**Kick-off: six-axis robot arm for studios and stages**

Our customer is a specialist maker of moving lights and handling gear. They sell through dealers and want a floor-standing six-axis robot arm that carries a lamp in a show and other tools between shows. They expect 400 a year. Works cost should stay under €22,000 without the control cabinet.

What it has to do:

- Carry 45 kg at the tool face, lamp included.
- Reach at least 1,600 mm from the base's turning axis to the wrist centre, and turn at least 270° about the base.
- Move the three main axes at 110°/s or more, the first two wrist axes at 200°/s and the last at 300°/s.
- Repeat a position within ±0.3 mm.
- Hold its load when the power fails, and survive running into the end of any main axis at full speed with full load.
- Last one million base swings without a new harness.

What it has to fit:

- Tool face to ISO 9409-1-100-6-M8.
- The customer's cabinet, with 200 V servo amplifiers and 24 V for brakes. It has 10 W at 24 V to spare for the lamp.
- A floor area of 1,500 × 1,500 mm on concrete, anchors and foot cover included. The cover must come off while the robot stands.
- At most 1,100 kg complete, for the dealers' lifting gear.
- Indoor use at 5 to 40 °C, and ISO 10218-1.

Dealers have one fitter with hand tools. That fitter must be able to change any motor on site and set the axis to zero again without measuring equipment.

We are a machine shop that finishes castings and bar. We can cut gear teeth but not grind them, and we have no line-boring machine for bores in two walls far apart. Please plan around both.

---

The axes from the floor up are S (base turn), L (lower arm), U (upper arm), R (forearm roll), B (wrist bend) and T (tool turn). Link masses are estimates. The model doesn't yet have the changes called for below before release: it still has the weaker buffers between the arms, and no arm buffer or crank lug for U's lower end.

**1. Links long enough for the reach**
The shoulder stands 220 mm ahead of S and the lower arm is 700 long. The wrist centre lies 830 along the forearm and 215 above the elbow. With the arms opened to their 150° limit, shoulder to wrist is √(1,436² + 565²) = 1,543 mm, so the reach is 1,763 mm.

**2. The upper arm's motor stays at the shoulder**
A motor and reducer at the elbow would add about 40 kg there. L would then hold 9.81 × (45×1.72 + 14×1.6 + 23×1.14 + 89×0.69 + 40×0.35) ≈ 1,980 N m, more than a 1,568 N m reducer is rated for. Instead U turns a 320 mm crank, and a 700 mm rod pulls an equal tail on the elbow casing. The rod takes the upper arm's moment to U:
- L holds 9.81 × (131×0.7 + 40×0.35) ≈ 1,040 N m.
- U holds 9.81 × (45×1.03 + 14×0.9 + 23×0.4) ≈ 670 N m.

L and U can therefore share one reducer, and S, L and U one 3.2 kW motor, which serves the cost aim. At 3,000 rpm and 141 to 1 they turn at 127°/s.

**3. A shoulder that needs no line boring**
The L and U reducers sit in two cheeks of the turret, whose bores we can't cut in line. The L reducer locates the lower arm. The arm's other foot runs on a 65 mm bearing on the crank. The U reducer has 0.6 mm of room on its diameter, so the crank centres it before its case is screwed down.

**4. The rod's pull**
At U's peak of 3,920 N m and the 150° limit, the rod pulls 3,920 / (0.32 × sin 27°) ≈ 27 kN. The crank ends in a fork, so the rod pulls between two cheeks. The tail's pin is overhung, which leaves the rod free to slide on. One M16 screw draws its 60 mm collar against the tail. The collar's seat is 30 mm from the rod's middle and sees 27 kN × 30 mm = 810 N m. With an M12 I estimate that its edge would begin to lift at 700, so U's torque would have to stay under about 3,400 N m near that limit. The M16's stress area moves that point to 700 × 157 / 84 ≈ 1,300 N m. Drawn to 157 × 815 ≈ 128,000 N, it presses its 45 mm washer onto 1,350 mm² of the tail with about 95 MPa on average, and A356-T6 yields at about 165. Rod eyes and elbow run on preloaded taper roller bearings, for repeatability.

**5. The base carries the tilt, and the harness rolls round it**
I estimate the overturning moment at 2,360 N m at rest and 6,370 with L and U at their peak. The L and U reducer's bearings bear 3,920, so S takes the next size, at 7,056. Sixteen ribs, flared into the pedestal, lead the moment to the grey-iron foot.

A hollow S axis would let the cables through the middle, but it needs another gear pair. The S motor stands in the middle instead. The harness rolls round the pedestal in three protective springs of 24 mm, at a radius of 72.5 mm, about three diameters.

**6. Wrist motors behind the elbow**
Motors at the wrist would be lighter on shafts, but their cables would have to cross R. Three 1 kW motors behind the elbow drive R at the forearm's root, B through a tube in the forearm, and T through a 12 mm bar inside that tube. None of the robot's own wiring passes R.

**7. Gears that we can't grind**
The R and B motors stand 140 mm off the axis. One gear pair across that distance, at the same ratio, would need a wheel of 157 mm, running at 25 m/s. An idler keeps the wheel at 45 mm and 7 m/s. The teeth are module 1.25, finish-hobbed from heat-treated 42CrMo4 and not hardened afterwards. They run in fluid grease. They'll wear sooner than ground teeth; their life at a peak flank pressure of 520 MPa has yet to be worked out.

**8. A slim wrist**
The B strain wave unit fills the yoke's left cheek. T's drive crosses to the right cheek, where a 15 mm belt leads it down to its own unit. T's peak pulls 304 / 80 / 0.7 / 0.0223 ≈ 244 N, and the belt bears 270. The 0.7 is an assumed efficiency; below 0.63 the belt is too weak, so it has to be measured cold.

**9. Stopping and holding**
Every motor has a brake. On the main axes it holds 20 × 141 = 2,820 N m. On S, L and U, polyurethane buffers stand 1.5° beyond the controller's limits, except at U's lower end:

| Buffers | Estimated energy | Rated for |
|---|---|---|
| L | 455 J, plus 270 J from the falling arm | 840 J |
| U | 455 J | 840 J |
| Between the arms | 455 J, plus 1,040 N m over 6° ≈ 110 J from the falling arm | 460 J |
| S | 770 J from the arm, plus about 290 J from the motor's rotor | 1,130 J |

The blocks of S are 94 mm long, 89 of them polyurethane. At 64 mm they would take only 750 J, about 310 too few. The added length brings 750 × 89 / 59 ≈ 1,130 J at the same greatest force, and costs 12° of the base's turn.

Before release U needs one more arm buffer, at its lower end, with a lug on the crank to meet it, and the blocks between the arms must take at least 565 J, more if their stroke grows. The lug's way past the rod and the room for larger blocks in the arm's hub have to be checked, and the castings behind all these stops worked out for the new forces. The table takes one moving axis with its motor cut off. Under power L's motor adds up to 3,920 N m over 15° ≈ 1,030 J, and L and U together bring about 910 J to the blocks between the arms. How soon the cabinet cuts the torque must be settled before any block is sized.

**10. Foot, cover and lamp**
The floor plate is 1,240 × 1,320 × 30 mm and weighs 385 kg. At 45 mm it would weigh 193 kg more and could break the mass limit. The sheet cover comes in two halves that slide in from the sides. The lamp's six emitters take 24 V × 0.35 A = 8.4 W. Its retractile lead runs outside the forearm and plugs in at both ends, so the lamp comes off for another tool.

**Making 400 a year**
- Sand castings for the large pieces: this volume doesn't repay metal moulds, and welded boxes would cost more labour. Base in grey iron; turret, crank and rod in ductile iron.
- Lower arm, elbow casing, forearm and wrist in A356, ordered in temper T6, to keep moving mass down. Most machined faces carry 3 mm of stock, and many drawn faces have draft.
- Pins, shafts and flanges are turned. Sheet pieces and brackets are laser-cut; their edges need deburring by hand.
- No joint has two round dowels, because the hole distance scatters. The second pin is a diamond pin; beside a pilot, all are.
- Bought: motors, reducers, bearings, seals, mitre gears, belt, buffers and connectors.

**Leads**
Three base sockets of different shell sizes can't be crossed. The wrist leads climb inside the lower arm to a clip on the tail. Two lithium cells keep the encoder counts, and one holds them while the other is changed.

**Assembly and service**
1. Bolt the base to the plate; fit slide plate, harness clamp and buffers.
2. Lower the turret with its S reducer, bolt through the carrier, then fit the S motor.
3. Bring crank and lower arm in between the cheeks. Fit the L reducer, then the U reducer, first to the crank and then to its cheek.
4. Build the upper arm and wrist aside, hoist them in, and fit elbow pins and rod with shims.
5. Lay the harness, fill with grease, zero each axis with pins in reamed 6 mm holes, then fit lamp and cover.

With the arm slung, the S motor comes off upward and the others outward. The R and B pinions pass through their motors' registers.

**Check against the brief**
- 45 kg: met at rest with the load's centre at the tool face (L 1,040 and U 670 of 1,568 N m; B about 85 of 206). Hard moves to be tested: S bearing 6,370 of 7,056 N m, R bearing 1,290 of 1,487, both estimates. The tail's collar bears U's full peak at the 150° limit: 810 of about 1,300 N m, an estimate.
- Reach: met, 1,763 mm against 1,600. Base turn: met, 288° against 270°.
- Speeds: met by rating, 127°/s on the main axes against 110, then 225, 230 and 350 against 200, 200 and 300.
- Repeatability: to be tested.
- Holding without power: met on all axes; L needs 1,040 of 2,820 N m, and the wrist about 85, where the weakest brake holds 4 × 70 = 280 N m.
- End stops: missed. U has no buffer of its own at its lower end, and the stops between the arms can meet 565 J against 460. S, with about 1,060 of 1,130 J, L and U's upper end depend on the torque being cut in time; that comes first, then the test.
- Harness life: to be tested.
- Tool face: met by its sizes, six M8 on 100 mm, a 63 mm recess and an 8 mm pin hole. The lamp's diamond pin is pressed into the lamp plate, so that it leaves with the lamp; in the tool face it would have to be pulled before a tool with its own pin fits. Lamp supply: met, 8.4 of 10 W. Cabinet: 200 V and 24 V match; the customer must be asked whether its amplifiers give 21 A (60 A peak) per main axis and 6 A (18 A) per wrist axis.
- Floor area: met, 1,240 × 1,320 mm of 1,500 × 1,500; the anchors' pull is still to be worked out. Cover removable: met, in two halves.
- Mass: met, 960 kg specified against 1,100. That is my sum of the pieces, so the first one gets weighed.
- Motor change: met for five. For the S motor a buffer must come off first, and the way out under the arm is to be tested.
- Zero setting: met by pins on S, L, U and B; R and T need a two-pin gauge, which isn't drawn yet.
- Temperature: to be tested. ISO 10218-1: not met yet, as it asks for stops that hold at full load and speed; the rest has to be assessed.
- Cost: not costed; prices have to be asked. Shared motors and reducers, sand castings and hobbed gears serve it.

design.py (build123d, millimetres) builds the pieces and their assembly, and ends with product, the parts list, where each made piece names the folder of its shop programs. Part 1 of 5:

FILE: design.py
import functools
import math
from collections import defaultdict
from contextlib import contextmanager
from dataclasses import dataclass, replace
from types import SimpleNamespace as Sizes

from build123d import *


# ---------------------------------------------------------------- skeleton and pose
PLATE_T = 30  # the robot stands on the floor plate
SHOULDER_Y, SHOULDER_Z = -220, 770  # axis L
ARM_L = 700  # shoulder to elbow, and the rod's pin distance
CRANK_L, TAIL_DROP = 320, 3  # crank and tail; degrees below the forearm's line
FOREARM_UP, FOREARM_L = 215, 830  # elbow to axis R; on to the wrist centre
FLANGE_Z = 175  # wrist centre to the tool flange
BASE_TURN, ARM_BACK, FOREARM_RISE, WRIST_DOWN, TOOL_TURN = 3, 36.5, 16.5, 82, 20
# The controller's limits: S each way, the lower arm's forward lean, the forearm's rise, and the angle between the two arms; the buffers are met so much later
S_LIMIT, L_LIMITS, U_LIMITS, ELBOW_LIMITS, OVERRUN = 144, (-60, 100), (-110, 30), (30, 150), 1.5

# ---------------------------------------------------------------- shop sizes
STOCK, DRAFT, LEAD_IN = 3, 1.5, 0.8  # machining stock and draft of castings; chamfer at a seat's mouth
BREAK, CAST_EDGE = 0.4, STOCK + 1  # chamfer on a cut edge that a hand meets; and one that is cast on a rim, of which facing leaves 1
SLIP, SNUG, TIGHT = 0.04, 0.012, 0.035  # off a pilot that slides in; interference of a ball bearing's seat, and of a press fit
WIDE_SLIP = 0.12  # room round a pilot of more than 120 that centres no gear
CENTRING = 0.02  # off the seats of the rod's pins, and off the pilots of the main motors and reducers, which ask for their input gear within 0.03 of the axis
KEY_TIGHT = 0.02  # keyways in shafts are P9
TOOLING_D = 9  # holes that hold a casting on its fixture
PITCH = {3: 0.5, 4: 0.7, 5: 0.8, 6: 1, 8: 1.25, 10: 1.5, 12: 1.75, 16: 2, 20: 2.5}
CLEAR = {3: 3.4, 4: 4.5, 5: 5.5, 6: 6.6, 8: 9, 10: 11, 12: 13.5, 16: 17.5, 20: 22}
HEAD = {3: 5.5, 4: 7, 5: 8.5, 6: 10, 8: 13, 10: 16, 12: 18, 16: 24, 20: 30}  # ISO 4762
SUNK = {4: 8, 5: 10, 6: 11, 8: 15}  # counterbores
# Diamond pins by size: the width of their two lands, and how far under size these are. A hole may lie 0.11, 0.06 and 0.35 off toward the relief
DIAMONDS = {6: (1.5, 0.06), 8: (2.5, 0.04), 16: (3, 0.15)}
DIAMOND_TIGHT = 0.02  # interference of their ground shanks
PIN_SUNK = {(16, 50): 25, (8, 24): 14, (8, 20): 10, (6, 20): 11}  # how deep dowels and diamond pins of each size are pressed in
# Each axis is zeroed at a pair of reamed holes: one pin passes through both on S, L, U and B, and a gauge with two pins drops in on R and T
ZERO = Sizes(d=6, deep=7, s_z=234, shoulder=(-23, 156), r_turn=105, r_z=(68, 117), b_z=-47, t_turn=45)

# ---------------------------------------------------------------- floor plate, plinth, base (z from the floor)
PLATE_W, PLATE_FRONT, PLATE_REAR, ANCHOR_IN, ANCHOR_D = 1240, -720, 600, 50, 22
PLINTH = Sizes(half=465, front=480, rear=560, top=205, run=55, drop=45, t=2, r=2, hole=614, seam=0.5, corner=0.3, notch=(75, 105))  # the corners are open seams
BRACKET = Sizes(w=50, leg=50, t=6, r=6, hole=30, y=(-330, 410))
# The ribs carry the arm's overturning moment from the pedestal to the foot: 2,400 N m at full reach, 4,570 as L and U speed up, 6,370 with both at their peak
BASE = Sizes(foot=640, foot_top=55, drum=604, rim=214, wall=8, deck=(36, 46), ribs=16, rib=86, rib_t=9, rib_root=(24, 190), pedestal=(244, 230), roof=126, sump=(80, 16), bolts=(285, 230), dowel=270)
S_PORT = Sizes(turn=100, d=208, z=154, niche=(24, 20))  # the S reducer's grease nipple, sunk below the harness and reached through the window
STOP = Sizes(r=263, w=52, h=52, l=94, plate=5, screw=10, z=220, spread=18.5, shelf=(164, 191), shelf_turn=26)
PANEL = Sizes(y=314, z=132, w=320, h=124, t=4, deep=62, window=(280, 90), screws=(300, 106), board=(106, 0), earth=(-127, 26))
# MIL-C-5015 box sockets in shell sizes 36, 24 and 28, so that the cabinet's leads can't be crossed
SOCKETS = {"power": Sizes(piece="Base socket", x=-84, d=57, flange=63.5, screws=49.2), "wrist": Sizes(piece="Wrist socket", x=-10, d=38, flange=44.5, screws=34.9),
           "encoder": Sizes(piece="Signal socket", x=52, d=44, flange=50.8, screws=39.7)}
SOCKET = Sizes(t=4, barrel=22, rear=20)
BATTERY = Sizes(w=56, h=80, t=1.6, holes=70, stand=10, cells=(-18, 0), plus=26)
CELL_HOLDER = Sizes(peg=2.64, pegs=((6, -2.75), (-6, -49.23)))  # for an AA cell; its fixing holes from the plus pin
BATTERY_TERMINAL, LAMP_TERMINAL = (19, -14), (98, 0)  # where the leads plug into the two boards

# ---------------------------------------------------------------- main drives: S, L and U share the motor, and L and U the reducer
# Cycloidal reducers, z from the output face toward the motor
RV = Sizes(name="Reducer", ratio=141, out=160, pilot=200, flange=250, front=8, seat=36, back=58, end=78, carrier=76, pcd=228, screws=12, bolt_r=64, bolts=(-17, 0, 17), crank_r=45, disc=10, bearing=14, sunk=4, motor=111, port=20)
RV_S = Sizes(name="S reducer", ratio=141, out=210, pilot=250, flange=300, front=8, seat=46, back=72, end=98, carrier=96, pcd=276, screws=16, bolt_r=86, bolts=(-21, -7, 7, 21), crank_r=54, disc=16, bearing=18, sunk=4, motor=125, port=20)
U_FLOAT = 0.6  # room round the U reducer in its cheek: the crank centres it on axis L before its case is screwed down
BIG = Sizes(square=220, corner=280, spigot=200, nose=8, pcd=235, screw=12, flange=18, body=140, cap=116, end=218, shaft=28, reach=55, key=(8, 7, 36), key_at=33, socket=36, socket_at=78, drop=135)
SMALL = Sizes(square=100, corner=130, spigot=95, nose=4, pcd=115, screw=6, flange=10, body=150, cap=76, end=195, shaft=19, reach=45, key=(6, 6, 25), key_at=29.5, socket=24, socket_at=105, drop=66)
S_OUT = 165  # height of the S reducer's output face
SIDE_OUT = 114  # the L and U reducers' output faces, from the middle
ADAPTER = Sizes(d=292, recess=258, pcd=276, screws=8)

# ---------------------------------------------------------------- turret
TURRET = Sizes(d=625, skirt=220, mark=12, deck=286, wall=11, boss=324, pad=274, ribs=250, ring=296, inner=122, outer=180, lug=958, web_y=-262, web_top=435, web_t=22, box=(106, 380, -298))
# A cheek's outline at six heights: z, inner front y, then (x, y) of four outer corners from front to rear, and inner rear y
CHEEK_ROWS = [(262, -272, (168, -250), (282, -105), (290, 70), (190, 228), 268), (340, -296, (186, -284), (272, -140), (276, 56), (190, 184), 210),
              (430, -320, (204, -318), (265, -186), (266, 26), (190, 126), 140), (520, -338, (212, -340), (260, -215), (256, -10), (190, 62), 72),
              (570, -338, (199, -338), (232, -226), (228, -40), (180, 18), 24), (620, -334, (171, -334), (177, -240), (177, -90), (168, -28), -24)]
CHEEK_WINDOW = [(-236, 315, 30), (130, 315, 30), (10, 510, 40), (-80, 565, 40), (-236, 565, 30)]  # (y, z, radius) on the inner side
GUARD = Sizes(at=(-258, -212, 452), turn=25, w=136, h=204, t=6, mouth=100, out=70, wall=4, screws=(118, 170), spot=1)  # its screws sit on spot faces
HARNESS_X, HARNESS_Y, HARNESS_D = 40, -205, 36
SPRING = Sizes(d=24, pitch=25)  # the harness passes axis S in three protective springs of 21.5 bore, laced one on the other
SADDLE = Sizes(long=80, high=30, t=2, nut=5, w=20, screws=100, wall=288, pad=20, turn=135, deck=(HARNESS_X, HARNESS_Y + 7, 318), skew=25)  # they are clamped on the base's wall, on the hanger and on the turret's deck
SLIDE = Sizes(d=576, hole=254, t=2, notch=235, screws=(170, (1, 5, 12)))  # the sheet on which they roll; its screws' radius and ribs
# The middle spring's height, the loop's outer and inner run, where it turns back, where the inner run ends, and its bend up into the deck
TRAY_Z, TRAY_R, LOOP_TURN, LOOP_END, RISER_R = BASE.rib + SLIDE.t + SPRING.d / 2 + SPRING.pitch, (280, 135), 190, 78, 97
# The turret drives the loop from a hanger, in the sector that the loop never enters; there the springs lean outward and upward by so many degrees
HANGER = Sizes(turn=28, r=170, z=162, outward=19, rise=22, w=52, t=4, bend=4, foot=44, screws=(20, 36), end=58, lug=24)
# Each spring takes one main axis and one wrist axis: a lead's diameter and its place in the spring, and the places of the wrist's leads in the sleeve
SPRING_AXES = ("UR", "ST", "LB")
BUNDLE = {("main", "power"): (12, 0, 4.7), ("wrist", "power"): (9, 0, -6.2), ("main", "encoder"): (6, 7.2, -2.7), ("wrist", "encoder"): (6, -7.2, -2.7), ("lamp", "encoder"): (4, -8, 3.6)}
IN_SLEEVE = {("R", "power"): (-6, -2), ("T", "power"): (1, -9), ("B", "power"): (6, 0), ("R", "encoder"): (-8, 6), ("T", "encoder"): (-1, 5), ("B", "encoder"): (7, 8), ("lamp", "encoder"): (0, 11)}
GUIDE = Sizes(w=88, t=6, hole=46, gate=37, screws=64)

# ---------------------------------------------------------------- lower arm (z along it from the shoulder, y to the rear), crank and rod
HUB_D, HUB_RIM, HUB_GAP, FOOT_X, SLOT_X, SLOT_TOP, SLOT_EDGE = 286, 8, 7, (-46, 118), (10, 70), 112, 6
ARM_ROWS = [(60, -44, 108, -122, 118), (150, -46, 111, -94, 92), (240, -54, 115, -86, 80), (330, -57, 118, -85, 72), (420, -59, 118, -84, 66),
            (500, -65, 118, -82, 62), (560, -81, 117, -79, 60), (620, -104, 114, -73, 62), (700, -112, 112, -66, 66)]  # z, x0, x1, y0, y1
ARM_WALL, ARM_EDGE, FORK_X, FORK_FLOOR, EAR_X, EAR_D = 9, 16, 71, 610, 115, 144
SUPPORT = Sizes(d=65, od=100, w=18, x=-44, float=1)  # ball bearing 6013 between crank and lower arm; its outer ring floats
# A dog on the right cheek (L) and one on the crank (L against U) run between ribs in the two faces of the arm's hub, with a buffer on each flank. At full speed with 45 kg,
# L or U carries 455 J, its rotor included; these buffers' polyurethane takes 14 J a cm3 and 55 MPa in half its length. Each axis is free to run on through that stroke
L_DOG = Sizes(r=110, w=36, h=32, l=60, plate=3, screw=6, spread=27, rib=80, room=174, floor=9, x=100, turn=165, gate=176)  # 840 J and 58 kN in 15 degrees, over which the arm's weight adds 270 J
ELBOW_DOG = Sizes(r=106, w=48, h=32, l=26, plate=3, screw=6, spread=20, rib=30, room=134, floor=11, x=-26, turn=85, draft=1)  # 460 J and 79 kN in 6 degrees
U_STOP = Sizes(r=185, x=-94, dog=34, root=26)  # a buffer like those of L, on the left cheek, meets the crank's keel: 455 J in 7 degrees
CRANK = Sizes(outer=-118, web=-97, inner=-50, flat=73, flat_turn=71, core=108, bosses=-75, eye=76, root=150, root_at=100)
# A keel under the rod's sweep stiffens the lever and carries a second cheek, so the rod pulls in the middle of a fork: 7.4 kN for each 1,000 N m at full reach
KEEL = Sizes(taper=5, chin=50, rod=45, turn=68, heel=160, shoulder=(205, -6), brow=22, cheek=(-43, -28))
ROD = Sizes(x=-70, w=40, eye=80, eye_w=46, taper=1.5, shank=(70, 64), land=(41, 4))
PIVOT = Sizes(d=25, od=47, t=15, cup=11.5, seat=36, boss=68, track=35, seal=4.5, spigot=4, shim=(25, 18, 1))  # sealed pairs of taper roller bearings 32005
TAIL_PIN = Sizes(collar=(60, 5), seat=22, screw=16, washer=(45, 17, 6), sunk=2)  # one screw draws its collar against the tail, which then bears 1,300 N m without lifting
CRANK_PIN = Sizes(flange=(68, 6), pcd=52, screws=4, socket=14, head=(18, 10))  # screwed to the fork's inner cheek; a sleeve carries its end in the outer one
ELBOW = Sizes(d=40, od=68, t=19, cup=14.5, floor=40, relief=(60, 4.5), shim=1.6, neck=50, cap=(128, 13), pcd=98, screws=6)  # taper roller bearings 32008

# ---------------------------------------------------------------- upper arm (z along axis R from above the elbow, y up)
GEARBOX = Sizes(w=424, h=176, r=26, rear=-83, front=30, wall=7, boss=64, barrel=216, seat=77)
END_BOSS = Sizes(d=24, h=10, y=(-25, 40), z=-62)  # two tapped bosses on the gear box's left end, for a user's bracket
TONGUE = Sizes(half=68, r=75, slot=58, slot_top=88)
TAIL_X, TAIL_CRANK = (-45, 3), (-175, -255)  # the tail's faces at its pin, and where it steps over from the tongue's left ear
TAIL_CLIP = Sizes(y=69, z=-156, turn=35)  # the screw of the harness's clip, from the elbow; at full reach the sleeve bends at a radius of 110
MOTOR_PLATE = Sizes(t=12, boss=68, screws=((-196, 74), (-40, 79), (40, 79), (196, 74)))
MOTOR_X = 140  # the R and B motors, from axis R
# Pinion, idler and wheel of R and B run in fluid grease, at 7 m/s when the axis is at full speed; the motor's peak presses their flanks with 520 MPa
SPUR = Sizes(module=1.25, wheel=36, idler=85, pinion=28, face=15, backlash=0.04, b=-80, r=-57, pinion_l=38, hub=31, wheel_hub=40, idler_hub=36, lead_in=0.6)
STUD = Sizes(spigot=16, seat=3, foot=26, play=0.2)  # each idler runs on two ball bearings 6001
# Strain wave units, z from the flange's seat toward the output
WAVE_R = Sizes(ratio=80, od=214, t=17, pcd=195, n=12, screw=8, body=175, depth=47, out=35, out_d=148, out_pcd=104, out_n=12, out_screw=8, pilot=74, rise=-1, shaft=68, bore=56, stub=(76, 8))
WAVE_B = Sizes(ratio=80, od=175, t=14, pcd=158, n=12, screw=6, body=140, depth=40, out=30, out_d=118, out_pcd=88, out_n=12, out_screw=6, pilot=54, rise=3, shaft=30, bore=0, stub=(16, 21))
WAVE_T = Sizes(ratio=80, od=147, t=11, pcd=132, n=12, screw=5, body=115, depth=31, out=25, out_d=97, out_pcd=78, out_n=8, out_screw=5, pilot=44, rise=-3, shaft=24, bore=0, stub=(12, 14))
R_FLANGE = Sizes(d=204, t=26, web=19, pcd=180, screws=8, spigot=132, skirt=(210, 17), band=10)
FOREARM = Sizes(flange=18, end=666, end_d=134, end_t=14, end_pcd=120, screws=6, wall=6, ribs=8, spigot=80, rows=((150, 175), (128, 320), (112, 500), (96, 630)))  # rows: diameter, z
TUBE = Sizes(d=28.6, bore=15.9, seat=25, rear=-92, front=-24.5, key=(8, 5, 18))  # 1 1/8 inch tube that drives B, with low keys; front from the wrist centre
R_GEAR = Sizes(bore=31, flange=(84, 16), pcd=66, screws=6, lip=4)  # its neck leaves the hob room to run out
TUBE_SEAL = Sizes(d=28, od=47, w=7)  # in the R gear's flange: it shuts the gear room off from the forearm
B_HUB = Sizes(d=35, od=62, w=14)  # ball bearing 6007 C3, pressed into the motor plate; the plate goes on warm, so that the inner ring slides onto the gear's hub
BAR_D, BAR_REAR, BAR_KEY, PIN_D = 12, -114, (4, 4, 14), 4  # drives T
BAR_BEARING = Sizes(od=21, w=5, play=0.1)  # ball bearings 6801 in both ends of the tube; the coupling is set to this play
BAR_BUSH = Sizes(od=14, l=20, squeeze=0.3)  # halfway along the tube, in a rubber sleeve; it lifts the bar's whirling speed to 7,400 rpm
COUPLING = Sizes(d=32, l=56, bore=SMALL.shaft + 0.15, screw=-13)  # the T motor's shaft floats in it

# ---------------------------------------------------------------- wrist (from its centre: x along axis B, z toward the tool)
NOSE = Sizes(d=110, left=-40, right=48, neck=68, room=54, bearing=-65, step=-42, passage=55, front=49, dowel=(8, PIN_SUNK[8, 24]))
B_MITRE = Sizes(module=2, teeth=24, face=9, hub=38, bore=TUBE.seat, back=50)
B_MITRE_OUT = Sizes(module=2, teeth=24, face=9, hub=38, bore=WAVE_B.stub[0], back=36)
T_MITRE = Sizes(module=1.5, teeth=20, face=7, hub=22, bore=BAR_D, back=24.5)
BELT = Sizes(pitch=5, teeth=64, w=15, back=1.17, big=32, small=28, centres=82, x=86)  # T's peak torque pulls 245 N, and the belt bears 270
TENSIONER = Sizes(d=32, w=16, hub=14, h=12, throw=3, x=77.5, y=26.3, z=43)  # an eccentric roller, which takes up 2 mm of belt each way
YOKE = Sizes(cheek=188, left=-104, right=-43, side=62, top=59, waist=128, foot=152, foot_z=124, pilot=40)
SIDE = Sizes(r=58, end=118, outer=97, floor=71, cover=3, sunk=17, screws=((40, 86), (42, 106)), cover_screws=((34, -34), (50, 64)))
TRUNNION = Sizes(d=108, t=12, journal=50, bearing=(50, 65, 7), end=75)
SNAP_RING = Sizes(groove=48.8, slot=1.6, t=1.5, w=2.3, gap=3)  # SW 50, behind the trunnion's bearing
CROSS = Sizes(start=11, end=94, bearings=(T_MITRE.back, 62))  # the two cross shafts
RING_COVER = Sizes(d=184, face=160, hole=112, left=-124, pcd=130)
TOOL = Sizes(d=125, pcd=100, recess=(63, 6), dowel=8)  # ISO 9409-1-100-6-M8

# ---------------------------------------------------------------- lamp (z from the tool flange)
LAMP = Sizes(plate=158, plate_t=14, skirt=(148, 24), pilot=5, back=150, shoulder=48, d=325, rim=122, wall=5, lip=292, pcd=308, posts=212, board=222, board_z=112, spreader=4, pad=0.5, dome=280, dome_h=124, dome_t=2.2, mask_t=1.5, lens=46, led_r=72, leds=5, screws=104)
LEAD = Sizes(d=4, coil=14, turn=40, tie=(104.7, 560), clip=(65, 48), coupler=(15, 80))  # the lamp's lead: degrees round the forearm, tie (diameter, z) and clip (degrees, z)


# ================================================================ helpers
X, Y, Z = Vector(1, 0, 0), Vector(0, 1, 0), Vector(0, 0, 1)
UP = (Align.CENTER, Align.CENTER, Align.MIN)


def sin(a):
    return math.sin(math.radians(a))


def cos(a):
    return math.cos(math.radians(a))


def tan(a):
    return math.tan(math.radians(a))


def facing(at, way, across=None):
    """The plane at a point that looks along way; across is its x."""
    way = Vector(way)
    return Plane(Vector(at), x_dir=Vector(across) if across else Y if abs(way.X) > 0.9 else X, z_dir=way)


def outline(points):
    """A face from corners (u, v); a third number is the corner's radius, or its chamfer if negative."""
    corners = []
    for before, here, after in zip(points[-1:] + points[:-1], points, points[1:] + points[:1]):
        p, size = Vector(*here[:2]), here[2] if len(here) > 2 else 0
        a, b = (Vector(*before[:2]) - p).normalized(), (Vector(*after[:2]) - p).normalized()
        half = a.get_angle(b) / 2
        leg = size / tan(half) if size > 0 else -size
        corners.append((p + a * leg, p + (a + b).normalized() * (size / sin(half) - size) if size > 0 else None, p + b * leg))
    edges = []
    for (start, middle, end), following in zip(corners, corners[1:] + corners[:1]):
        if (end - start).length > 1e-6:
            edges.append(Edge.make_three_point_arc(start, middle, end) if middle is not None else Edge.make_line(start, end))
        if (following[0] - end).length > 1e-6:
            edges.append(Edge.make_line(end, following[0]))
    face = Face(Wire(edges))
    return face if face.normal_at().Z > 0 else -face


def oblong(u0, u1, v0, v1, r=0):
    return outline([(u0, v0, r), (u1, v0, r), (u1, v1, r), (u0, v1, r)])


def half_section(profile):
    """The sketch of a round piece about z, from corners (diameter, z[, radius or -chamfer])."""
    return Plane.XZ * outline([(d / 2, *rest) for d, *rest in profile])


def turned(profile, plane=Plane.XY):
    return plane * Solid.revolve(half_section(profile), 360, Axis.Z)


def disc(d, z0, z1, plane=Plane.XY):
    return Solid.make_cylinder(d / 2, abs(z1 - z0), plane.offset(min(z0, z1)))


def slab(face, z0, z1, plane=Plane.XY, draft=0):
    """The face drawn from z0 to z1, narrowing by draft."""
    face = Pos(0, 0, z0) * (face if z1 > z0 else -face)
    return plane * (Solid.extrude_taper(face, (0, 0, z1 - z0), draft) if draft else Solid.extrude(face, (0, 0, z1 - z0)))


def parted(face, low, high, plane=Plane.XY, draft=DRAFT):
    """The face drawn both ways from a mould's parting, with draft."""
    return slab(face, 0, low, plane, draft).fuse(slab(face, 0, high, plane, draft))


def blend(casting, radius):
    """Fillets where the last feature meets the casting."""
    fillet(casting.edges(Select.NEW), radius)


def cast_rim(plane, d, run):
    """What a cast chamfer takes off a boss that is faced down to plane; it runs on through the boss's blend."""
    return turned([(d, STOCK - CAST_EDGE), (d + 2 * run, STOCK - CAST_EDGE), (d + 2 * run, STOCK + 1), (d - 2 * CAST_EDGE - 2, STOCK + 1)], plane)


def break_faces(part, *planes):
    """Breaks the edge round each face that lies in one of these planes and looks its way."""
    faces = [face for plane in planes for face in part.faces().filter_by(plane) if plane.contains(face.center()) and face.normal_at().dot(plane.z_dir) > 0]
    chamfer([edge for face in faces for edge in face.outer_wire().edges()], BREAK)


def on_circle(pcd, count, start=0):
    return [(pcd / 2 * cos(start + 360 * k / count), pcd / 2 * sin(start + 360 * k / count)) for k in range(count)]


def toward(angle):
    return Vector(cos(angle), sin(angle))


def corners(w, h):
    return [(a * w / 2, b * h / 2) for a in (-1, 1) for b in (-1, 1)]


@dataclass(frozen=True)
class Drill:
    """A drilled, tapped or reamed hole from its mouth along way; head is a counterbore (diameter, depth), and edge a chamfer at the mouth."""
    at: Vector
    way: Vector
    d: float
    depth: float
    kind: str = "plain"
    through: bool = False
    head: tuple = ()
    pitch: float = 0
    edge: float = 0

    @property
    def mouth(self):
        return self.head[0] if self.head else self.d

    @property
    def core(self):
        return round(round((self.d - self.pitch) * 10 + 0.01) / 10, 1) if self.kind == "tap" else self.d

    @property
    def bottom(self):
        return self.depth + (0 if self.through else 2.5 * self.pitch + (self.kind == "ream") * 1.5)

    def solid(self):
        top = [(0, -0.5), (self.mouth + 2 * self.edge + 1, -0.5), (self.mouth, self.edge)] if self.edge else [(0, -0.5), (self.mouth, -0.5)]
        top += [self.head, (self.d, self.head[1])] if self.head else []
        if self.through:
            end = [(self.d, self.depth + 0.5), (0, self.depth + 0.5)]
        else:
            end = [(self.d, self.depth), (self.core, self.depth)] * (self.kind == "tap") + [(self.core, self.bottom), (0, self.bottom + 0.3 * self.core)]
        return turned(top + end, facing(self.at, self.way))


def drilled(plane, spots, d, depth, through=True, head=(), kind="plain", pitch=0):
    """Holes at spots of a plane that looks out of the work."""
    return [Drill(plane.from_local_coords(spot), -plane.z_dir, d, depth, kind, through, head, pitch) for spot in spots]


def tapped(plane, spots, m, depth, through=False, pitch=0):
    return drilled(plane, spots, m, depth, through, kind="tap", pitch=pitch or PITCH[m])


def cleared(plane, spots, m, depth, sunk=0):
    return drilled(plane, spots, CLEAR[m], depth, head=(SUNK[m], sunk) if sunk else ())


def reamed(plane, spots, d, depth, through=True):
    return drilled(plane, spots, d, depth, through, kind="ream")


def broken(holes):
    return [replace(hole, edge=BREAK) for hole in holes]


@dataclass(frozen=True)
class Seat:
    """A machined bore or face. plane: its mouth, looking out. depth 0 is a face of diameter d, or of size (w, h), round an island.
    inner: where the floor ends in a hollow; cored: cast with stock, not solid; fit: it locates a part; over: height that is cleared above the mouth."""
    plane: Plane
    d: float = 0
    depth: float = 0
    inner: float = 0
    island: float = 0
    size: tuple = ()
    cored: bool = False
    fit: bool = False
    over: float = STOCK + 0.5

    def solid(self):
        if self.size:
            return slab(oblong(-self.size[0] / 2, self.size[0] / 2, -self.size[1] / 2, self.size[1] / 2), 0, self.over, self.plane)
        if self.island:
            return turned([(self.island, 0), (self.d, 0), (self.d, self.over + 5), (0, self.over + 5), (0, self.over), (self.island, self.over, -LEAD_IN * self.fit)], self.plane)
        mouth = [(self.d, -LEAD_IN), (self.d + 2 * LEAD_IN, 0), (self.d, 0)] if self.fit else []
        return turned([(0, -self.depth), (self.d, -self.depth), *mouth, (self.d, self.over), (0, self.over)], self.plane)

    def core(self):
        floor = STOCK - self.depth if self.inner < self.d else -self.depth - STOCK
        d = self.d - 2 * STOCK
        return turned([(0, floor), (d - 2 * tan(DRAFT) * (self.over + 1 - floor), floor), (d, self.over + 1), (0, self.over + 1)], self.plane)


def face_at(plane, d=0, inner=0, over=STOCK + 0.5):
    return Seat(plane, d, inner=inner, over=over)


def bore(plane, d, depth, inner=None, fit=True, cored=True):
    """Without inner it runs out into a hollow."""
    return Seat(plane, d, depth, d if inner is None else inner, cored=cored, fit=fit)


def cores(seats):
    return [seat.core() for seat in seats if seat.cored]


def cut_seats(seats):
    """Faces and bores, cut from the part that is being built."""
    for seat in seats:
        add(seat.solid(), mode=Mode.SUBTRACT)


def cut_holes(groups):
    add([hole.solid() for hole in flat(groups)], mode=Mode.SUBTRACT)


def flat(groups):
    return [item for group in (groups.values() if isinstance(groups, dict) else groups) for item in group]


def at_z(z, way=1, x=0, y=0):
    return facing((x, y, z), Z * way)


def at_x(x, way=1, y=0, z=0):
    return facing((x, y, z), X * way)


def keyway(key, shaft, z):
    """A round-ended keyway on the +x side of a shaft along z, centred at z."""
    w, length = key[0] - KEY_TIGHT, key[2]
    return slab(oblong(-w / 2, w / 2, z - length / 2, z + length / 2, w / 2), shaft / 2 - key_depth(key), shaft, Plane.YZ)


def key_depth(key):
    return {(4, 4): 2.5, (6, 6): 3.5, (8, 7): 4, (8, 5): 3.1}[key[:2]]  # DIN 6885


def hub_way(key, shaft):
    """How far from the axis the keyway in a hub reaches."""
    return shaft / 2 - key_depth(key) + key[1] + 0.3


def hub_slot(key, shaft, z0, z1):
    return slab(oblong(0, hub_way(key, shaft), -key[0] / 2, key[0] / 2), z0, z1)


def cross_hole(z, d):
    return drilled(facing((0, d / 2, z), Y), [(0, 0)], PIN_D, d)


def on_rim(d, turn, z):
    """The plane that looks out of a round face about z."""
    return facing(toward(turn) * d / 2 + Z * z, toward(turn), Z)


def zero_hole(plane, through=0):
    return reamed(plane, [(0, 0)], ZERO.d, through or ZERO.deep, bool(through))


def grease_way(planes, length, d=5):
    """Threads for grease nipples, and the passages behind them."""
    return {"nipple": [h for plane in planes for h in tapped(plane, [(0, 0)], 6, 8)], "passage": [h for plane in planes for h in drilled(plane, [(0, 0)], d, length)]}


def about_x(x, y=0, z=0):
    """A plane square to the shoulder's axis, in which angles run from upright toward the rear."""
    return facing((x, y, z), -X, Z)


def flanks(plane, buffer, turn, draft=0):
    """Where the two buffers of a dog at angle turn stand, looking along them; a dog with draft grows along the plane's z."""
    spots = [(toward(turn + s * buffer.spread) * buffer.r, toward(turn + s * (buffer.spread + 90))) for s in (1, -1)]
    return [Plane(Location(plane) * Location(facing(middle - ahead * buffer.l / 2, ahead, Z)) * Rot(0, -draft, 0)) for middle, ahead in spots]


def wedge(buffer, turn, spread, outward=0):
    """The outline of a dog at angle turn, between two buffers whose middles lie spread to each side of it."""
    inner, outer = buffer.r - buffer.w / 2, buffer.r + buffer.w / 2 + outward
    return outline([tuple(toward(turn + s * spread) * r - toward(turn + s * (spread + 90)) * buffer.l / 2)[:2] for s, r in ((-1, inner), (-1, outer), (1, outer), (1, inner))])


def buffer_holes(planes, buffer):
    return [h for plane in planes for h in tapped(plane, [(0, 0)], buffer.screw, 2 * buffer.screw)]


# ================================================================ floor plate, plinth and base
BASE_BOLTS = corners(2 * BASE.bolts[0], 2 * BASE.bolts[1]) + corners(2 * BASE.bolts[1], 2 * BASE.bolts[0])
BASE_DOWELS = [(BASE.dowel, BASE.dowel), (-BASE.dowel, -BASE.dowel)]
BRACKET_X = PLINTH.half - PLINTH.t
ANCHORS = [(x, y + (PLATE_FRONT + PLATE_REAR) / 2) for x, y in corners(PLATE_W - 2 * ANCHOR_IN, PLATE_REAR - PLATE_FRONT - 2 * ANCHOR_IN)]
PLATE_HOLES = {
    "base": tapped(at_z(PLATE_T), BASE_BOLTS, 20, PLATE_T, True),
    "dowels": reamed(at_z(PLATE_T), BASE_DOWELS, 16, PLATE_T),
    "brackets": tapped(at_z(PLATE_T), [(side * (BRACKET_X - BRACKET.hole), y + step) for side in (1, -1) for y in BRACKET.y for step in (-13, 13)], 6, 14),
    "anchors": broken(drilled(at_z(PLATE_T), ANCHORS, ANCHOR_D, PLATE_T))}


def floor_plate_outline():
    return oblong(-PLATE_W / 2, PLATE_W / 2, PLATE_FRONT, PLATE_REAR, 10)


def make_floor_plate():
    with BuildPart() as plate:
        extrude(floor_plate_outline(), amount=PLATE_T)
        break_faces(plate, at_z(PLATE_T))
        cut_holes(PLATE_HOLES)
    return plate.part


PLINTH_SLOPE = math.degrees(math.atan2(PLINTH.drop, PLINTH.run))
PLINTH_SET = [(PLINTH.r + PLINTH.t) * tan(a / 2) for a in (PLINTH_SLOPE, 90 - PLINTH_SLOPE)]  # what each bend takes off its two sides
PLINTH_BAND = math.hypot(PLINTH.run, PLINTH.drop) - sum(PLINTH_SET)
PLINTH_WALL = PLINTH.top - PLINTH.drop - PLATE_T - PLINTH_SET[1]
PLINTH_IN = PLINTH.run + PLINTH_SET[0]  # from a wall to where the flat top ends
PLINTH_SPREAD = PLINTH_IN - PLINTH.t - PLINTH_SET[1] - PLINTH.corner  # how much wider a wall is than the top, at a mitred corner
PLINTH_TOP = (PLINTH.seam, PLINTH.half - PLINTH_IN, PLINTH_IN - PLINTH.front, PLINTH.rear - PLINTH_IN)


def plinth_sides():
    """Front, side and rear of the right half: where its edge starts, the way out, its length, and which ends are mitred."""
    x0, x1, y0, y1 = PLINTH_TOP
    return [((x0, y0), -Y, x1 - x0, (0, 1)), ((x1, y0), X, y1 - y0, (1, 1)), ((x1, y1), Y, x1 - x0, (1, 0))]


def plinth_side_runs(length, mitres):
    """From and to along the edge: of the upper bend, and of the lower bend with the wall."""
    return (mitres[0] * PLINTH.seam, length - mitres[1] * PLINTH.seam), (-mitres[0] * PLINTH_SPREAD, length + mitres[1] * PLINTH_SPREAD)


def plinth_wall_outline(side, low, high):
    """A wall as (along its edge, down from its bend); the rear one has the notch for the leads."""
    w, h = PLINTH.notch
    notch = [(high, PLINTH_WALL - h), (high - w, PLINTH_WALL - h), (high - w, PLINTH_WALL)] if side == 2 else [(high, PLINTH_WALL)]
    return [(low, 0), (high, 0), *notch, (low, PLINTH_WALL)]


PLINTH_SCREWS = [(y - PLINTH_TOP[2], PLINTH_WALL - BRACKET.hole) for y in BRACKET.y]


@functools.cache
def make_plinth_right():
    with BuildPart() as half:
        extrude(Pos(0, 0, PLINTH.top) * oblong(*PLINTH_TOP), amount=-PLINTH.t)
        add(disc(PLINTH.hole, 0, PLINTH.top), mode=Mode.SUBTRACT)
        for side, (start, out, length, mitres) in enumerate(plinth_sides()):
            upper, lower = plinth_side_runs(length, mitres)
            sheet = Location(Plane((*start, PLINTH.top - PLINTH.t), x_dir=Z.cross(out), z_dir=-Z))  # inner face: x along the edge, y outward
            band = [(upper[0], 0), (upper[1], 0), (lower[1], PLINTH_BAND), (lower[0], PLINTH_BAND)]
            for angle, run, panel in ((PLINTH_SLOPE, upper, band), (90 - PLINTH_SLOPE, lower, plinth_wall_outline(side, *lower))):
                add(sheet * Solid.revolve(Plane.XZ * oblong(*run, -PLINTH.t, 0), angle, Axis((0, 0, PLINTH.r), X)))
                sheet = sheet * Pos(0, 0, PLINTH.r) * Rot(angle, 0, 0) * Pos(0, 0, -PLINTH.r)
                add(sheet * slab(outline(panel), -PLINTH.t, 0))
                sheet = sheet * Pos(0, PLINTH_BAND, 0)
        add([h.solid() for h in drilled(at_x(PLINTH.half), [(y, PLATE_T + BRACKET.hole) for y in BRACKET.y], CLEAR[6], PLINTH.t)], mode=Mode.SUBTRACT)
    return half.part


def make_plinth_left():
    with BuildPart() as half:
        add(make_plinth_right())
        mirror(about=Plane.YZ, mode=Mode.REPLACE)
    return half.part


BRACKET_HOLES = {"foot": cleared(at_z(BRACKET.t), [(-BRACKET.hole, -13), (-BRACKET.hole, 13)], 6, BRACKET.t), "wall": tapped(at_x(0), [(0, BRACKET.hole)], 6, BRACKET.t, True)}


def make_plinth_bracket():
    leg, t, r = BRACKET.leg, BRACKET.t, BRACKET.r
    with BuildPart() as bracket:
        extrude(Plane.XZ * outline([(-leg, 0), (0, 0, r + t), (0, leg), (-t, leg), (-t, t, r), (-leg, t)]), amount=BRACKET.w / 2, both=True)
        cut_holes(BRACKET_HOLES)
    return bracket.part


def rv_bolts(rv):
    """Through the carrier's three posts."""
    return [tuple(toward(post + step) * rv.bolt_r)[:2] for post in (60, 180, 300) for step in rv.bolts]


def rv_screws(rv):
    return on_circle(rv.pcd, rv.screws)


PEDESTAL_TOP = S_OUT + RV_S.sunk
RIB_TURNS = [360 * (k + 0.5) / BASE.ribs for k in range(BASE.ribs)]
PANEL_PLANE = facing((0, PANEL.y, PANEL.z), Y, X)
BASE_SADDLE = facing(toward(SADDLE.turn) * SADDLE.wall + Z * TRAY_Z, -toward(SADDLE.turn), Z)  # within a hand's reach of the window; its screws come from outside
SADDLE_SCREWS = [(s * SADDLE.screws / 2, 0) for s in (1, -1)]
SLIDE_SCREWS = [tuple(toward(RIB_TURNS[k]) * SLIDE.screws[0])[:2] for k in SLIDE.screws[1]]
S_BUFFERS = flanks(at_z(STOP.z), STOP, -90)
STOP_D = BASE.drum - 10  # over the block, where it rises into the turret's skirt
S_PORT_PLANE = on_rim(S_PORT.d, S_PORT.turn, S_PORT.z)  # the grease leaves at the top
BASE_SEATS = [Seat(at_z(PLATE_T, -1), size=(BASE.foot + 30, BASE.foot + 30)), face_at(at_z(PEDESTAL_TOP), BASE.pedestal[1] + 10), bore(at_z(PEDESTAL_TOP), RV_S.out + WIDE_SLIP, RV_S.sunk, 0, cored=False),
              bore(at_z(S_OUT), *BASE.sump, 0, fit=False, cored=False), *[face_at(at_z(BASE.foot_top - 2, 1, x, y), 36) for x, y in BASE_BOLTS]]
BASE_HOLES = {
    "tooling": drilled(at_z(BASE.deck[1]), on_circle(440, 4), TOOLING_D, BASE.deck[1] - BASE.deck[0]),  # they also drain the cable tray
    "feet": cleared(at_z(BASE.foot_top - 2), BASE_BOLTS, 20, BASE.foot_top - 2 - PLATE_T),
    "dowels": reamed(at_z(BASE.foot_top), BASE_DOWELS, 16, BASE.foot_top - PLATE_T),
    "reducer": tapped(at_z(S_OUT), rv_bolts(RV_S), 12, 28),
    "stops": buffer_holes(S_BUFFERS, STOP),
    "slide plate": tapped(at_z(BASE.rib), SLIDE_SCREWS, 4, 10),
    "saddle": cleared(BASE_SADDLE.offset(-SADDLE.pad).reverse(), SADDLE_SCREWS, 6, SADDLE.pad),
    "panel": tapped(PANEL_PLANE, corners(*PANEL.screws), 5, 11),
    "zero": zero_hole(on_rim(STOP_D, -90, ZERO.s_z)),
    **grease_way([S_PORT_PLANE], (S_PORT.d - BASE.sump[0]) / 2)}


@functools.cache
def base_casting():
    low, (under, deck), (wide, narrow) = PLATE_T - STOCK, BASE.deck, BASE.pedestal
    flare, inside = 2 * tan(DRAFT) * (BASE.rim - low), BASE.drum - 2 * BASE.wall
    with BuildPart() as base:
        add(slab(oblong(-BASE.foot / 2, BASE.foot / 2, -BASE.foot / 2, BASE.foot / 2, 30), low, BASE.foot_top, draft=DRAFT))
        add(turned([(0, low), (BASE.drum + flare, low), (BASE.drum, BASE.rim, 3), (0, BASE.rim)]))
        blend(base, 4)
        add(slab(oblong(-PANEL.w / 2, PANEL.w / 2, -PANEL.h / 2, PANEL.h / 2, 8), -PANEL.deep, 0, PANEL_PLANE))
        add(turned([(0, BASE.rim + 1), (inside, BASE.rim + 1), (inside, deck, 8), (wide, deck, 12), (narrow, PEDESTAL_TOP + STOCK), (0, PEDESTAL_TOP + STOCK)]), mode=Mode.SUBTRACT)  # cable tray
        flank = [(narrow / 2 - 2, BASE.rib_root[0] / 2), (BASE.rib_root[1], BASE.rib_t / 2, 100), (inside / 2 + 2, BASE.rib_t / 2)]  # each rib flares into the pedestal
        rib = slab(outline(flank + [(r, -side, *rest) for r, side, *rest in flank[::-1]]), deck - 2, BASE.rib)
        add([Rot(0, 0, turn) * rib for turn in RIB_TURNS])
        blend(base, 5)
        add(slab(oblong(-SADDLE.screws / 2 - 14, SADDLE.screws / 2 + 12, -14, 14, 6), -SADDLE.pad, 0, BASE_SADDLE))
        (under_shelf, shelf), near = STOP.shelf, 2 * STOP.r - STOP.w
        add(Rot(0, 0, -90 - STOP.shelf_turn) * Solid.revolve(half_section([(near, under_shelf + 10, 4), (STOP_D, under_shelf), (STOP_D, shelf), (near, shelf)]), 2 * STOP.shelf_turn, Axis.Z))
        add(slab(wedge(STOP, -90, STOP.spread, 12), shelf - 2, STOP.z + STOP.h / 2) & disc(STOP_D, 0, TURRET.deck))
        add(turned([(0, low - 1), (wide - 28, low - 1), (narrow - 22, BASE.roof, 20), (0, BASE.roof)]), mode=Mode.SUBTRACT)
        add(turned([(wide + 20, low - 1), (inside - 20, low - 1), (inside - 24, under, 4), (wide + 24, under, 4)]), mode=Mode.SUBTRACT)
        w, h = PANEL.window
        add(slab(oblong(-w / 2, w / 2, -h / 2, h / 2, 12), -PANEL.deep, 1, PANEL_PLANE), mode=Mode.SUBTRACT)
        w, h = S_PORT.niche
        add(slab(oblong(-h / 2, h / 2, -w / 2, w / 2, 6), 0, (wide - S_PORT.d) / 2, S_PORT_PLANE), mode=Mode.SUBTRACT)
    return base.part


def make_base():
    with BuildPart() as base:
        add(base_casting())
        cut_seats(BASE_SEATS)
        cut_holes(BASE_HOLES)
    return base.part


def make_slide_plate():
    """Notched to pass the stop block and the harness's clamp"""
    with BuildPart() as plate:
        with BuildSketch():
            Circle(SLIDE.d / 2)
            Circle(SLIDE.hole / 2, mode=Mode.SUBTRACT)
            with BuildSketch(mode=Mode.PRIVATE) as notch:
                Polygon((0, 0), *[toward(s * (STOP.shelf_turn + 1) - 90) * SLIDE.d for s in (-1, 1)], align=None)
                Circle(SLIDE.notch, mode=Mode.SUBTRACT)
            add(notch.sketch, mode=Mode.SUBTRACT)
            add(Rot(0, 0, SADDLE.turn) * oblong(SLIDE.notch, SLIDE.d, -SADDLE.w, SADDLE.w, 6), mode=Mode.SUBTRACT)
            with Locations(*SLIDE_SCREWS):
                Circle(CLEAR[4] / 2, mode=Mode.SUBTRACT)
        extrude(amount=SLIDE.t)
    return plate.part


PANEL_HOLES = {
    "base": cleared(at_z(PANEL.t), corners(*PANEL.screws), 5, PANEL.t),
    "sockets": tapped(at_z(PANEL.t), [(socket.x + u, v) for socket in SOCKETS.values() for u, v in corners(socket.screws, socket.screws)], 4, PANEL.t, True),
    "board": cleared(at_z(PANEL.t), [(PANEL.board[0], side * BATTERY.holes / 2) for side in (-1, 1)], 3, PANEL.t),
    "earth": tapped(at_z(PANEL.t), [PANEL.earth], 5, PANEL.t, True)}


def make_connector_plate():
    with BuildPart() as plate:
        with BuildSketch():
            RectangleRounded(PANEL.w, PANEL.h, 8)
            for socket in SOCKETS.values():
                with Locations((socket.x, 0)):
                    Circle(socket.d / 2 + 0.5, mode=Mode.SUBTRACT)
        extrude(amount=PANEL.t)
        cut_holes(PANEL_HOLES)
    return plate.part


def make_battery_board():
    with BuildPart() as board:
        with BuildSketch():
            Rectangle(BATTERY.w, BATTERY.h)
            with GridLocations(1, BATTERY.holes, 1, 2):
                Circle(1.6, mode=Mode.SUBTRACT)
            with Locations(*[(x + u, BATTERY.plus + v) for x in BATTERY.cells for u, v in CELL_HOLDER.pegs]):
                Circle(CELL_HOLDER.peg / 2, mode=Mode.SUBTRACT)
        extrude(amount=BATTERY.t)
    return board.part


# ================================================================ turret
S_SEAT, S_STEP, S_MOTOR = S_OUT + RV_S.back, S_OUT + RV_S.end + 1, S_OUT + RV_S.motor
SIDE_SEAT, SIDE_MOTOR = SIDE_OUT + RV.seat, SIDE_OUT + RV.motor
GUARD_PLANE = facing(GUARD.at, (-cos(GUARD.turn), -sin(GUARD.turn), 0), (sin(GUARD.turn), -cos(GUARD.turn), 0))
TURRET_SADDLE = facing(SADDLE.deck, toward(SADDLE.skew + 90), toward(SADDLE.skew)).offset(-SADDLE.high / 2)
HANGER_OUT = toward(HANGER.turn + HANGER.outward)
HANGER_PLANE = facing(toward(HANGER.turn) * HANGER.r + HANGER_OUT * SADDLE.high / 2 + Z * TURRET.ribs, -Z, -HANGER_OUT)
HANGER_SCREWS = [(-x, 0) for x in HANGER.screws]
LUG_Y, GREASE_TURN = SHOULDER_Y + 20, 75
CHEEK_DOG = about_x(L_DOG.x, SHOULDER_Y, SHOULDER_Z)
L_BUFFERS = flanks(CHEEK_DOG, L_DOG, L_DOG.turn)
KEEL_EDGE = facing((U_STOP.x, U_STOP.r, (U_STOP.r - CRANK.root_at) * tan(KEEL.taper) - CRANK.root / 2), (0, -sin(KEEL.taper), cos(KEEL.taper)), X)  # on the crank
U_BUFFER = Plane(Pos(0, SHOULDER_Y, SHOULDER_Z) * Rot(-U_LIMITS[1] - OVERRUN - TAIL_DROP, 0, 0) * Location(KEEL_EDGE)).offset(-L_DOG.l)


def shoulder(x, way):
    return facing((x, SHOULDER_Y, SHOULDER_Z), X * way, Y * way)


TURRET_SEATS = [face_at(at_z(S_SEAT, -1), TURRET.boss + 8, RV_S.pilot - 10), bore(at_z(S_SEAT, -1), RV_S.pilot, S_STEP - S_SEAT, BIG.spigot - 10), bore(at_z(S_STEP, -1), BIG.spigot, S_MOTOR - S_STEP)] + [seat for s in (1, -1) for seat in (
    face_at(shoulder(s * TURRET.outer, s), TURRET.ring + 8, ADAPTER.recess - 10, over=12),
    bore(shoulder(s * TURRET.outer, s), ADAPTER.recess, TURRET.outer - SIDE_SEAT, RV.pilot - 10, fit=False),
    bore(shoulder(s * SIDE_SEAT, s), RV.pilot + (WIDE_SLIP if s > 0 else U_FLOAT), SIDE_SEAT - TURRET.inner + 0.5))]
S_MOTOR_SEAT = face_at(at_z(S_MOTOR), TURRET.pad + 4, BIG.spigot - 10)
TURRET_HOLES = {
    "tooling": drilled(at_z(TURRET.deck), [(-70, -200), *[(x, y + 215) for x, y in corners(140, 70)]], TOOLING_D, TURRET.wall),
    "cross": [h for s in (1, -1) for h in drilled(at_x(s * (TURRET.outer - 4), s), [(LUG_Y + step, s * (TURRET.lug - 20)) for step in (-28, 28)], TOOLING_D, TURRET.outer - TURRET.inner - 6)],
    "S reducer": tapped(at_z(S_SEAT, -1), rv_screws(RV_S), 10, 22),
    "S motor": tapped(at_z(S_MOTOR), on_circle(BIG.pcd, 4, 45), BIG.screw, S_MOTOR - S_STEP, True),
    "L reducer": tapped(shoulder(SIDE_SEAT, 1), rv_screws(RV), 10, SIDE_SEAT - TURRET.inner, True),
    "U reducer": tapped(shoulder(-SIDE_SEAT, -1), rv_screws(RV), 10, SIDE_SEAT - TURRET.inner, True),
    "L adapter": tapped(shoulder(TURRET.outer, 1), on_circle(ADAPTER.pcd, ADAPTER.screws, 22.5), 8, 18),
    "U adapter": tapped(shoulder(-TURRET.outer, -1), on_circle(ADAPTER.pcd, ADAPTER.screws, 22.5), 8, 18),
    "guard": tapped(GUARD_PLANE, corners(*GUARD.screws)[:3], 5, 12) + tapped(GUARD_PLANE, corners(*GUARD.screws)[3:], 5, 14, True),
    "guide": tapped(at_z(TURRET.web_top), [(HARNESS_X + s * GUIDE.screws / 2, TURRET.web_y + TURRET.web_t / 2) for s in (-1, 1)], 6, 14),
    "saddle": tapped(TURRET_SADDLE, SADDLE_SCREWS, 6, 14),
    "hanger": tapped(HANGER_PLANE, HANGER_SCREWS, 6, 14),
    "web": tapped(facing((0, TURRET.web_y, TURRET.box[1] + 12), -Y), [(-24, 0), (24, 0)], 6, 12),  # for a user's clamp
    "eyes": tapped(at_z(TURRET.lug), [(s * (TURRET.inner + TURRET.outer) / 2, LUG_Y) for s in (1, -1)], 16, 28),  # for lifting eyes
    "buffers": buffer_holes([*L_BUFFERS, U_BUFFER], L_DOG),
    "S zero": zero_hole(on_rim(TURRET.d, -90, ZERO.s_z), TURRET.wall + 1),
    **{f"{axis} zero": zero_hole(at_x(s * (TURRET.outer - 4), s, SHOULDER_Y + ZERO.shoulder[0], SHOULDER_Z + ZERO.shoulder[1]), TURRET.outer - TURRET.inner - 6) for axis, s in (("L", 1), ("U", -1))},
    "grease": tapped(at_z(S_MOTOR), on_circle(248, 2, GREASE_TURN), 10, 14, True, 1)}


def cheek_section(row, wall=0):
    z, front, *outer, rear = row
    inner = TURRET.inner + 3 + wall
    steps = ((-0.6, 1), (-1, 0.25), (-1, -0.25), (-0.5, -0.9))
    points = [(inner, front + wall, 9), *[(x + a * wall, y + b * wall, r) for (x, y), (a, b), r in zip(outer, steps, (22, 60, 60, 22))], (inner, rear - wall, 9)]
    return (Pos(0, 0, z) * outline(points)).outer_wire()


@functools.cache
def cheek_bodies():
    """The right cheek's column, and the room inside it."""
    top = CHEEK_ROWS[-1]
    neck = Solid.make_loft([cheek_section(top), cheek_section((SHOULDER_Z - 30, -356, (171, -356), (177, -240), (177, -130), (168, -80), -78))], True)
    column = Solid.make_loft([cheek_section(row) for row in CHEEK_ROWS])
    room = Solid.make_loft([cheek_section((row[0] - 12 * (k in (0, 4)), *row[1:]), TURRET.wall) for k, row in enumerate(CHEEK_ROWS[:-1])], True)
    return column.fuse(neck), room

@functools.cache
def turret_casting():
    d, deck, wall = TURRET.d, TURRET.deck, TURRET.wall
    column, room = cheek_bodies()
    ring = turned([(0, TURRET.inner), (TURRET.ring, TURRET.inner, 5), (TURRET.ring, TURRET.outer + STOCK, -CAST_EDGE), (0, TURRET.outer + STOCK)], shoulder(0, 1))
    lug = slab(outline([(LUG_Y - 68, SHOULDER_Z + 120), (LUG_Y + 68, SHOULDER_Z + 120), (LUG_Y + 44, TURRET.lug, 10), (LUG_Y - 44, TURRET.lug, 10)]), TURRET.inner + 2, TURRET.outer - 4, Plane.YZ)
    window = slab(outline(CHEEK_WINDOW), TURRET.inner - 5, TURRET.inner + 22, Plane.YZ)
    with BuildPart() as turret:
        add(turned([(0, TURRET.skirt), (d, TURRET.skirt, -2), (d - 3, deck, 22), (0, deck)]))
        add([column, column.mirror(Plane.YZ)])
        blend(turret, 10)
        add([ring, ring.mirror(Plane.YZ)])
        blend(turret, 3)
        add([lug, lug.mirror(Plane.YZ)])
        add(slab(outline([(-130, deck - 5), (130, deck - 5), (130, TURRET.web_top + 30), (122, TURRET.web_top + 30), (118, TURRET.web_top, 20), (-118, TURRET.web_top, 20), (-122, TURRET.web_top + 30), (-130, TURRET.web_top + 30)]),
                 -TURRET.web_y - TURRET.web_t, -TURRET.web_y, Plane.XZ))  # front web
        w, top, front = TURRET.box
        add(slab(outline([(-w / 2, deck - 12), (w / 2, deck - 12), (w / 2, top, 10), (-w / 2, top, 10)]), -TURRET.web_y - 2, -front, Plane.XZ, 4))
        blend(turret, 5)
        add(slab(oblong(-GUARD.w / 2, GUARD.w / 2, -GUARD.h / 2, GUARD.h / 2, 12), -62, 0, GUARD_PLANE))
        add(slab(oblong(-GUARD.w / 2 - 2, GUARD.w / 2 + 2, -GUARD.h / 2 - 2, GUARD.h / 2 + 2, 14), 0, 30, GUARD_PLANE), mode=Mode.SUBTRACT)
        add(slab(oblong(-SADDLE.screws / 2 - 12, SADDLE.screws / 2 + 12, -14, SADDLE.deck[2] - deck + 8, 6), -16, 0, TURRET_SADDLE))
        add(slab(oblong(-7, 7, -d / 2, 5 - d / 2), TURRET.skirt - TURRET.mark, TURRET.skirt + 6))  # zero mark of axis S
        add([room, room.mirror(Plane.YZ)], mode=Mode.SUBTRACT)
        add([window, window.mirror(Plane.YZ)], mode=Mode.SUBTRACT)
        add(turned([(0, TURRET.skirt - 1), (d - 2 * wall, TURRET.skirt - 1), (d - 2 * wall - 3, deck - wall, -9), (0, deck - wall)]), mode=Mode.SUBTRACT)
        add(turned([(0, S_SEAT - STOCK), (TURRET.boss, S_SEAT - STOCK), (TURRET.boss, deck - 2, -4), (TURRET.pad, deck - 2), (TURRET.pad, S_MOTOR + STOCK, -CAST_EDGE), (0, S_MOTOR + STOCK)]))
        add([Rot(0, 0, turn) * slab(oblong(TURRET.boss / 2 - 4, d / 2 - 8, TURRET.ribs, deck - wall + 2), -6, 6, Plane.XZ) for turn in (45, 135, 225, 315)])
        blend(turret, 4)
        add(slab(oblong(-HANGER.foot, HANGER.foot - 8, -HANGER.lug / 2, HANGER.lug / 2, 8), TURRET.ribs - deck + wall, 0, HANGER_PLANE))
        spread = 180 - S_LIMIT - OVERRUN - STOP.spread  # the dog that meets the S buffers, tied to deck and skirt
        add([slab(wedge(STOP, 90, spread), STOP.z - STOP.h / 2 + 1, TURRET.skirt + 1), slab(wedge(STOP, 90, spread, 14), TURRET.skirt, deck - wall + 1) & disc(d - wall, 0, deck)])
        add(slab(wedge(L_DOG, L_DOG.turn, L_DOG.spread), L_DOG.x - TURRET.inner - 2, L_DOG.h / 2, CHEEK_DOG))
        near, far = -TURRET.inner - U_STOP.x - U_STOP.root, -TURRET.inner - U_STOP.x - 3  # the U buffer's bracket hangs from the solid neck of the cheek
        add(slab(outline([(near, -U_STOP.dog), (far, -U_STOP.dog, 20), (L_DOG.h / 2, -U_STOP.dog / 2, 6), (L_DOG.h / 2, 0), (far, 0), (far, U_STOP.root), (near, U_STOP.root)]),
                 -L_DOG.w / 2 - 6, L_DOG.w / 2 + 6, Plane(Location(U_BUFFER) * Location(Plane.XZ))))
        add(slab(oblong(-w / 2 + wall, w / 2 - wall, front + wall + 3, TURRET.web_y + 6, 5), deck - wall - 2, top - wall - 3), mode=Mode.SUBTRACT)
        add(slab(oblong(-GUARD.mouth / 2 + 8, GUARD.mouth / 2 - 8, -70, 70, 20), -72, 1, GUARD_PLANE), mode=Mode.SUBTRACT)  # way for the U motor's leads
        add(disc(64, -60, 60, facing((236, SHOULDER_Y + 10, 528), (cos(35), 0, sin(35)), Y)), mode=Mode.SUBTRACT)  # way for the L motor's leads
        add(Pos(*tuple(TURRET_SADDLE.origin)[:2]) * Rot(0, 0, SADDLE.skew) * slab(oblong(-SADDLE.long / 2 - 4, SADDLE.long / 2 + 24, 0, SADDLE.high + 22, 12), deck - wall - 2, deck + 2), mode=Mode.SUBTRACT)  # way for the harness
        add(Rot(0, 0, GREASE_TURN) * slab(oblong(-131, 131, -7, 7, 6), S_STEP, S_MOTOR - 14), mode=Mode.SUBTRACT)  # grease ways
        add(disc(22, -30, 30, facing((-98, TURRET.web_y, 335), Y)), mode=Mode.SUBTRACT)
        add(cores(TURRET_SEATS), mode=Mode.SUBTRACT)
    return turret.part


def make_turret():
    with BuildPart() as turret:
        add(turret_casting())
        cut_seats([*TURRET_SEATS, S_MOTOR_SEAT])
        cut_holes(TURRET_HOLES)
    return turret.part


ADAPTER_T = SIDE_MOTOR - TURRET.outer
# One bore centres the motor on the reducer's rear pilot, and closes on its O-ring
ADAPTER_PROFILE = [(248, 0, -0.5), (ADAPTER.d, 0, -1), (ADAPTER.d, ADAPTER_T, -3), (BIG.spigot, ADAPTER_T, -1), (BIG.spigot, 3, -1), (248, 3)]
ADAPTER_HOLES = {
    "cheek": cleared(at_z(ADAPTER_T), on_circle(ADAPTER.pcd, ADAPTER.screws, 22.5), 8, ADAPTER_T),
    "motor": tapped(at_z(ADAPTER_T), on_circle(BIG.pcd, 4, 45), BIG.screw, 26),
    "grease": [h for s in (1, -1) for h in tapped(facing((0, s * ADAPTER.d / 2, 20), Y * s), [(0, 0)], 10, 14, pitch=1)],
    "passages": [h for s in (1, -1) for h in drilled(facing((0, s * ADAPTER.d / 2, 20), Y * s), [(0, 0)], 5, (ADAPTER.d - BIG.spigot) / 2)]}


def make_motor_adapter():
    with BuildPart() as adapter:
        revolve(half_section(ADAPTER_PROFILE), Axis.Z)
        for group in ADAPTER_HOLES.values():
            cut_holes([group])
    return adapter.part


GUARD_SEATS = [Seat(at_z(0, -1), size=(GUARD.w + 30, GUARD.h + 30))]
GUARD_HOLES = {"turret": cleared(at_z(GUARD.t), corners(*GUARD.screws), 5, GUARD.t, GUARD.spot)}


def guard_hood(wall):
    """A scoop that is deepest at its open top."""
    rows, w = ((-GUARD.h / 2 + 8 + wall, 0.65 * GUARD.out, DRAFT), (GUARD.h / 2 + wall, GUARD.out, 0)), GUARD.mouth / 2 - wall
    sections = [facing((0, y, 0), (0, -cos(draft), sin(draft)), X) * outline([(-w, -wall), (w, -wall), (w - 10, out - wall, 14 - wall), (10 - w, out - wall, 14 - wall)]) for y, out, draft in rows]
    return Solid.make_loft([s.outer_wire() for s in sections], True)


def cable_guard_casting():
    flange = Pos(0, 0, -STOCK) * oblong(-GUARD.w / 2, GUARD.w / 2, -GUARD.h / 2, GUARD.h / 2, 12)
    with BuildPart() as guard:
        extrude(flange, amount=GUARD.t + STOCK)
        add(guard_hood(0))
        blend(guard, 3)
        extrude(flange, amount=GUARD.out + 2 * STOCK, taper=DRAFT, mode=Mode.INTERSECT)
        add(guard_hood(GUARD.wall), mode=Mode.SUBTRACT)
    return guard.part


def make_cable_guard():
    with BuildPart() as guard:
        add(cable_guard_casting())
        cut_seats(GUARD_SEATS)
        cut_holes(GUARD_HOLES)
    return guard.part


GUIDE_SCREWS = [(s * GUIDE.screws / 2, TURRET.web_y + TURRET.web_t / 2 - HARNESS_Y) for s in (-1, 1)]


def harness_guide_outline():
    return oblong(-GUIDE.w / 2, GUIDE.w / 2, TURRET.web_y - HARNESS_Y, 36, 8)


def make_harness_guide():
    with BuildPart() as guide:
        extrude(harness_guide_outline(), amount=GUIDE.t)
        Hole(GUIDE.hole / 2)
        add(slab(oblong(-GUIDE.gate / 2, GUIDE.gate / 2, 0, GUIDE.w), 0, GUIDE.t), mode=Mode.SUBTRACT)  # the finished harness is laid in from behind
        with Locations(*GUIDE_SCREWS):
            Hole(CLEAR[6] / 2)
    return guide.part


HANGER_SADDLE = facing((0, 0, TURRET.ribs - HANGER.z), X, (0, sin(HANGER.rise), -cos(HANGER.rise)))  # the hanger's z points down
HANGER_LEG = TURRET.ribs - HANGER.z + HANGER.end
HANGER_HOLES = {"turret": cleared(at_z(HANGER.t), HANGER_SCREWS, 6, HANGER.t), "saddle": cleared(HANGER_SADDLE, SADDLE_SCREWS, 6, HANGER.t)}


def make_harness_hanger():
    foot, t, r = HANGER.foot, HANGER.t, HANGER.bend
    with BuildPart() as hanger:
        extrude(Plane.XZ * outline([(-foot, 0), (0, 0, r + t), (0, HANGER_LEG), (-t, HANGER_LEG), (-t, t, r), (-foot, t)]), amount=HANGER.w / 2, both=True)
        cut_holes(HANGER_HOLES)
    return hanger.part


# ================================================================ lower arm, crank and rod
def ear(x, way):
    return facing((x, 0, ARM_L), X * way, Y * way)


FOOT_FLOOR = 14  # behind the L reducer's face
ARM_SEATS = [face_at(at_x(FOOT_X[1]), L_DOG.room + 6), bore(at_x(FOOT_X[1]), RV.out, RV.sunk, 0, cored=False),
             face_at(at_x(FOOT_X[0], -1), 136, SUPPORT.od - 10), bore(at_x(FOOT_X[0], -1), SUPPORT.od + SNUG, SUPPORT.x + SUPPORT.w + SUPPORT.float - FOOT_X[0], 78),
             *[seat for s in (1, -1) for seat in (face_at(ear(s * EAR_X, s), EAR_D + 8, ELBOW.neck - 10), bore(ear(s * EAR_X, s), ELBOW.neck, EAR_X - FORK_X + 0.5))]]
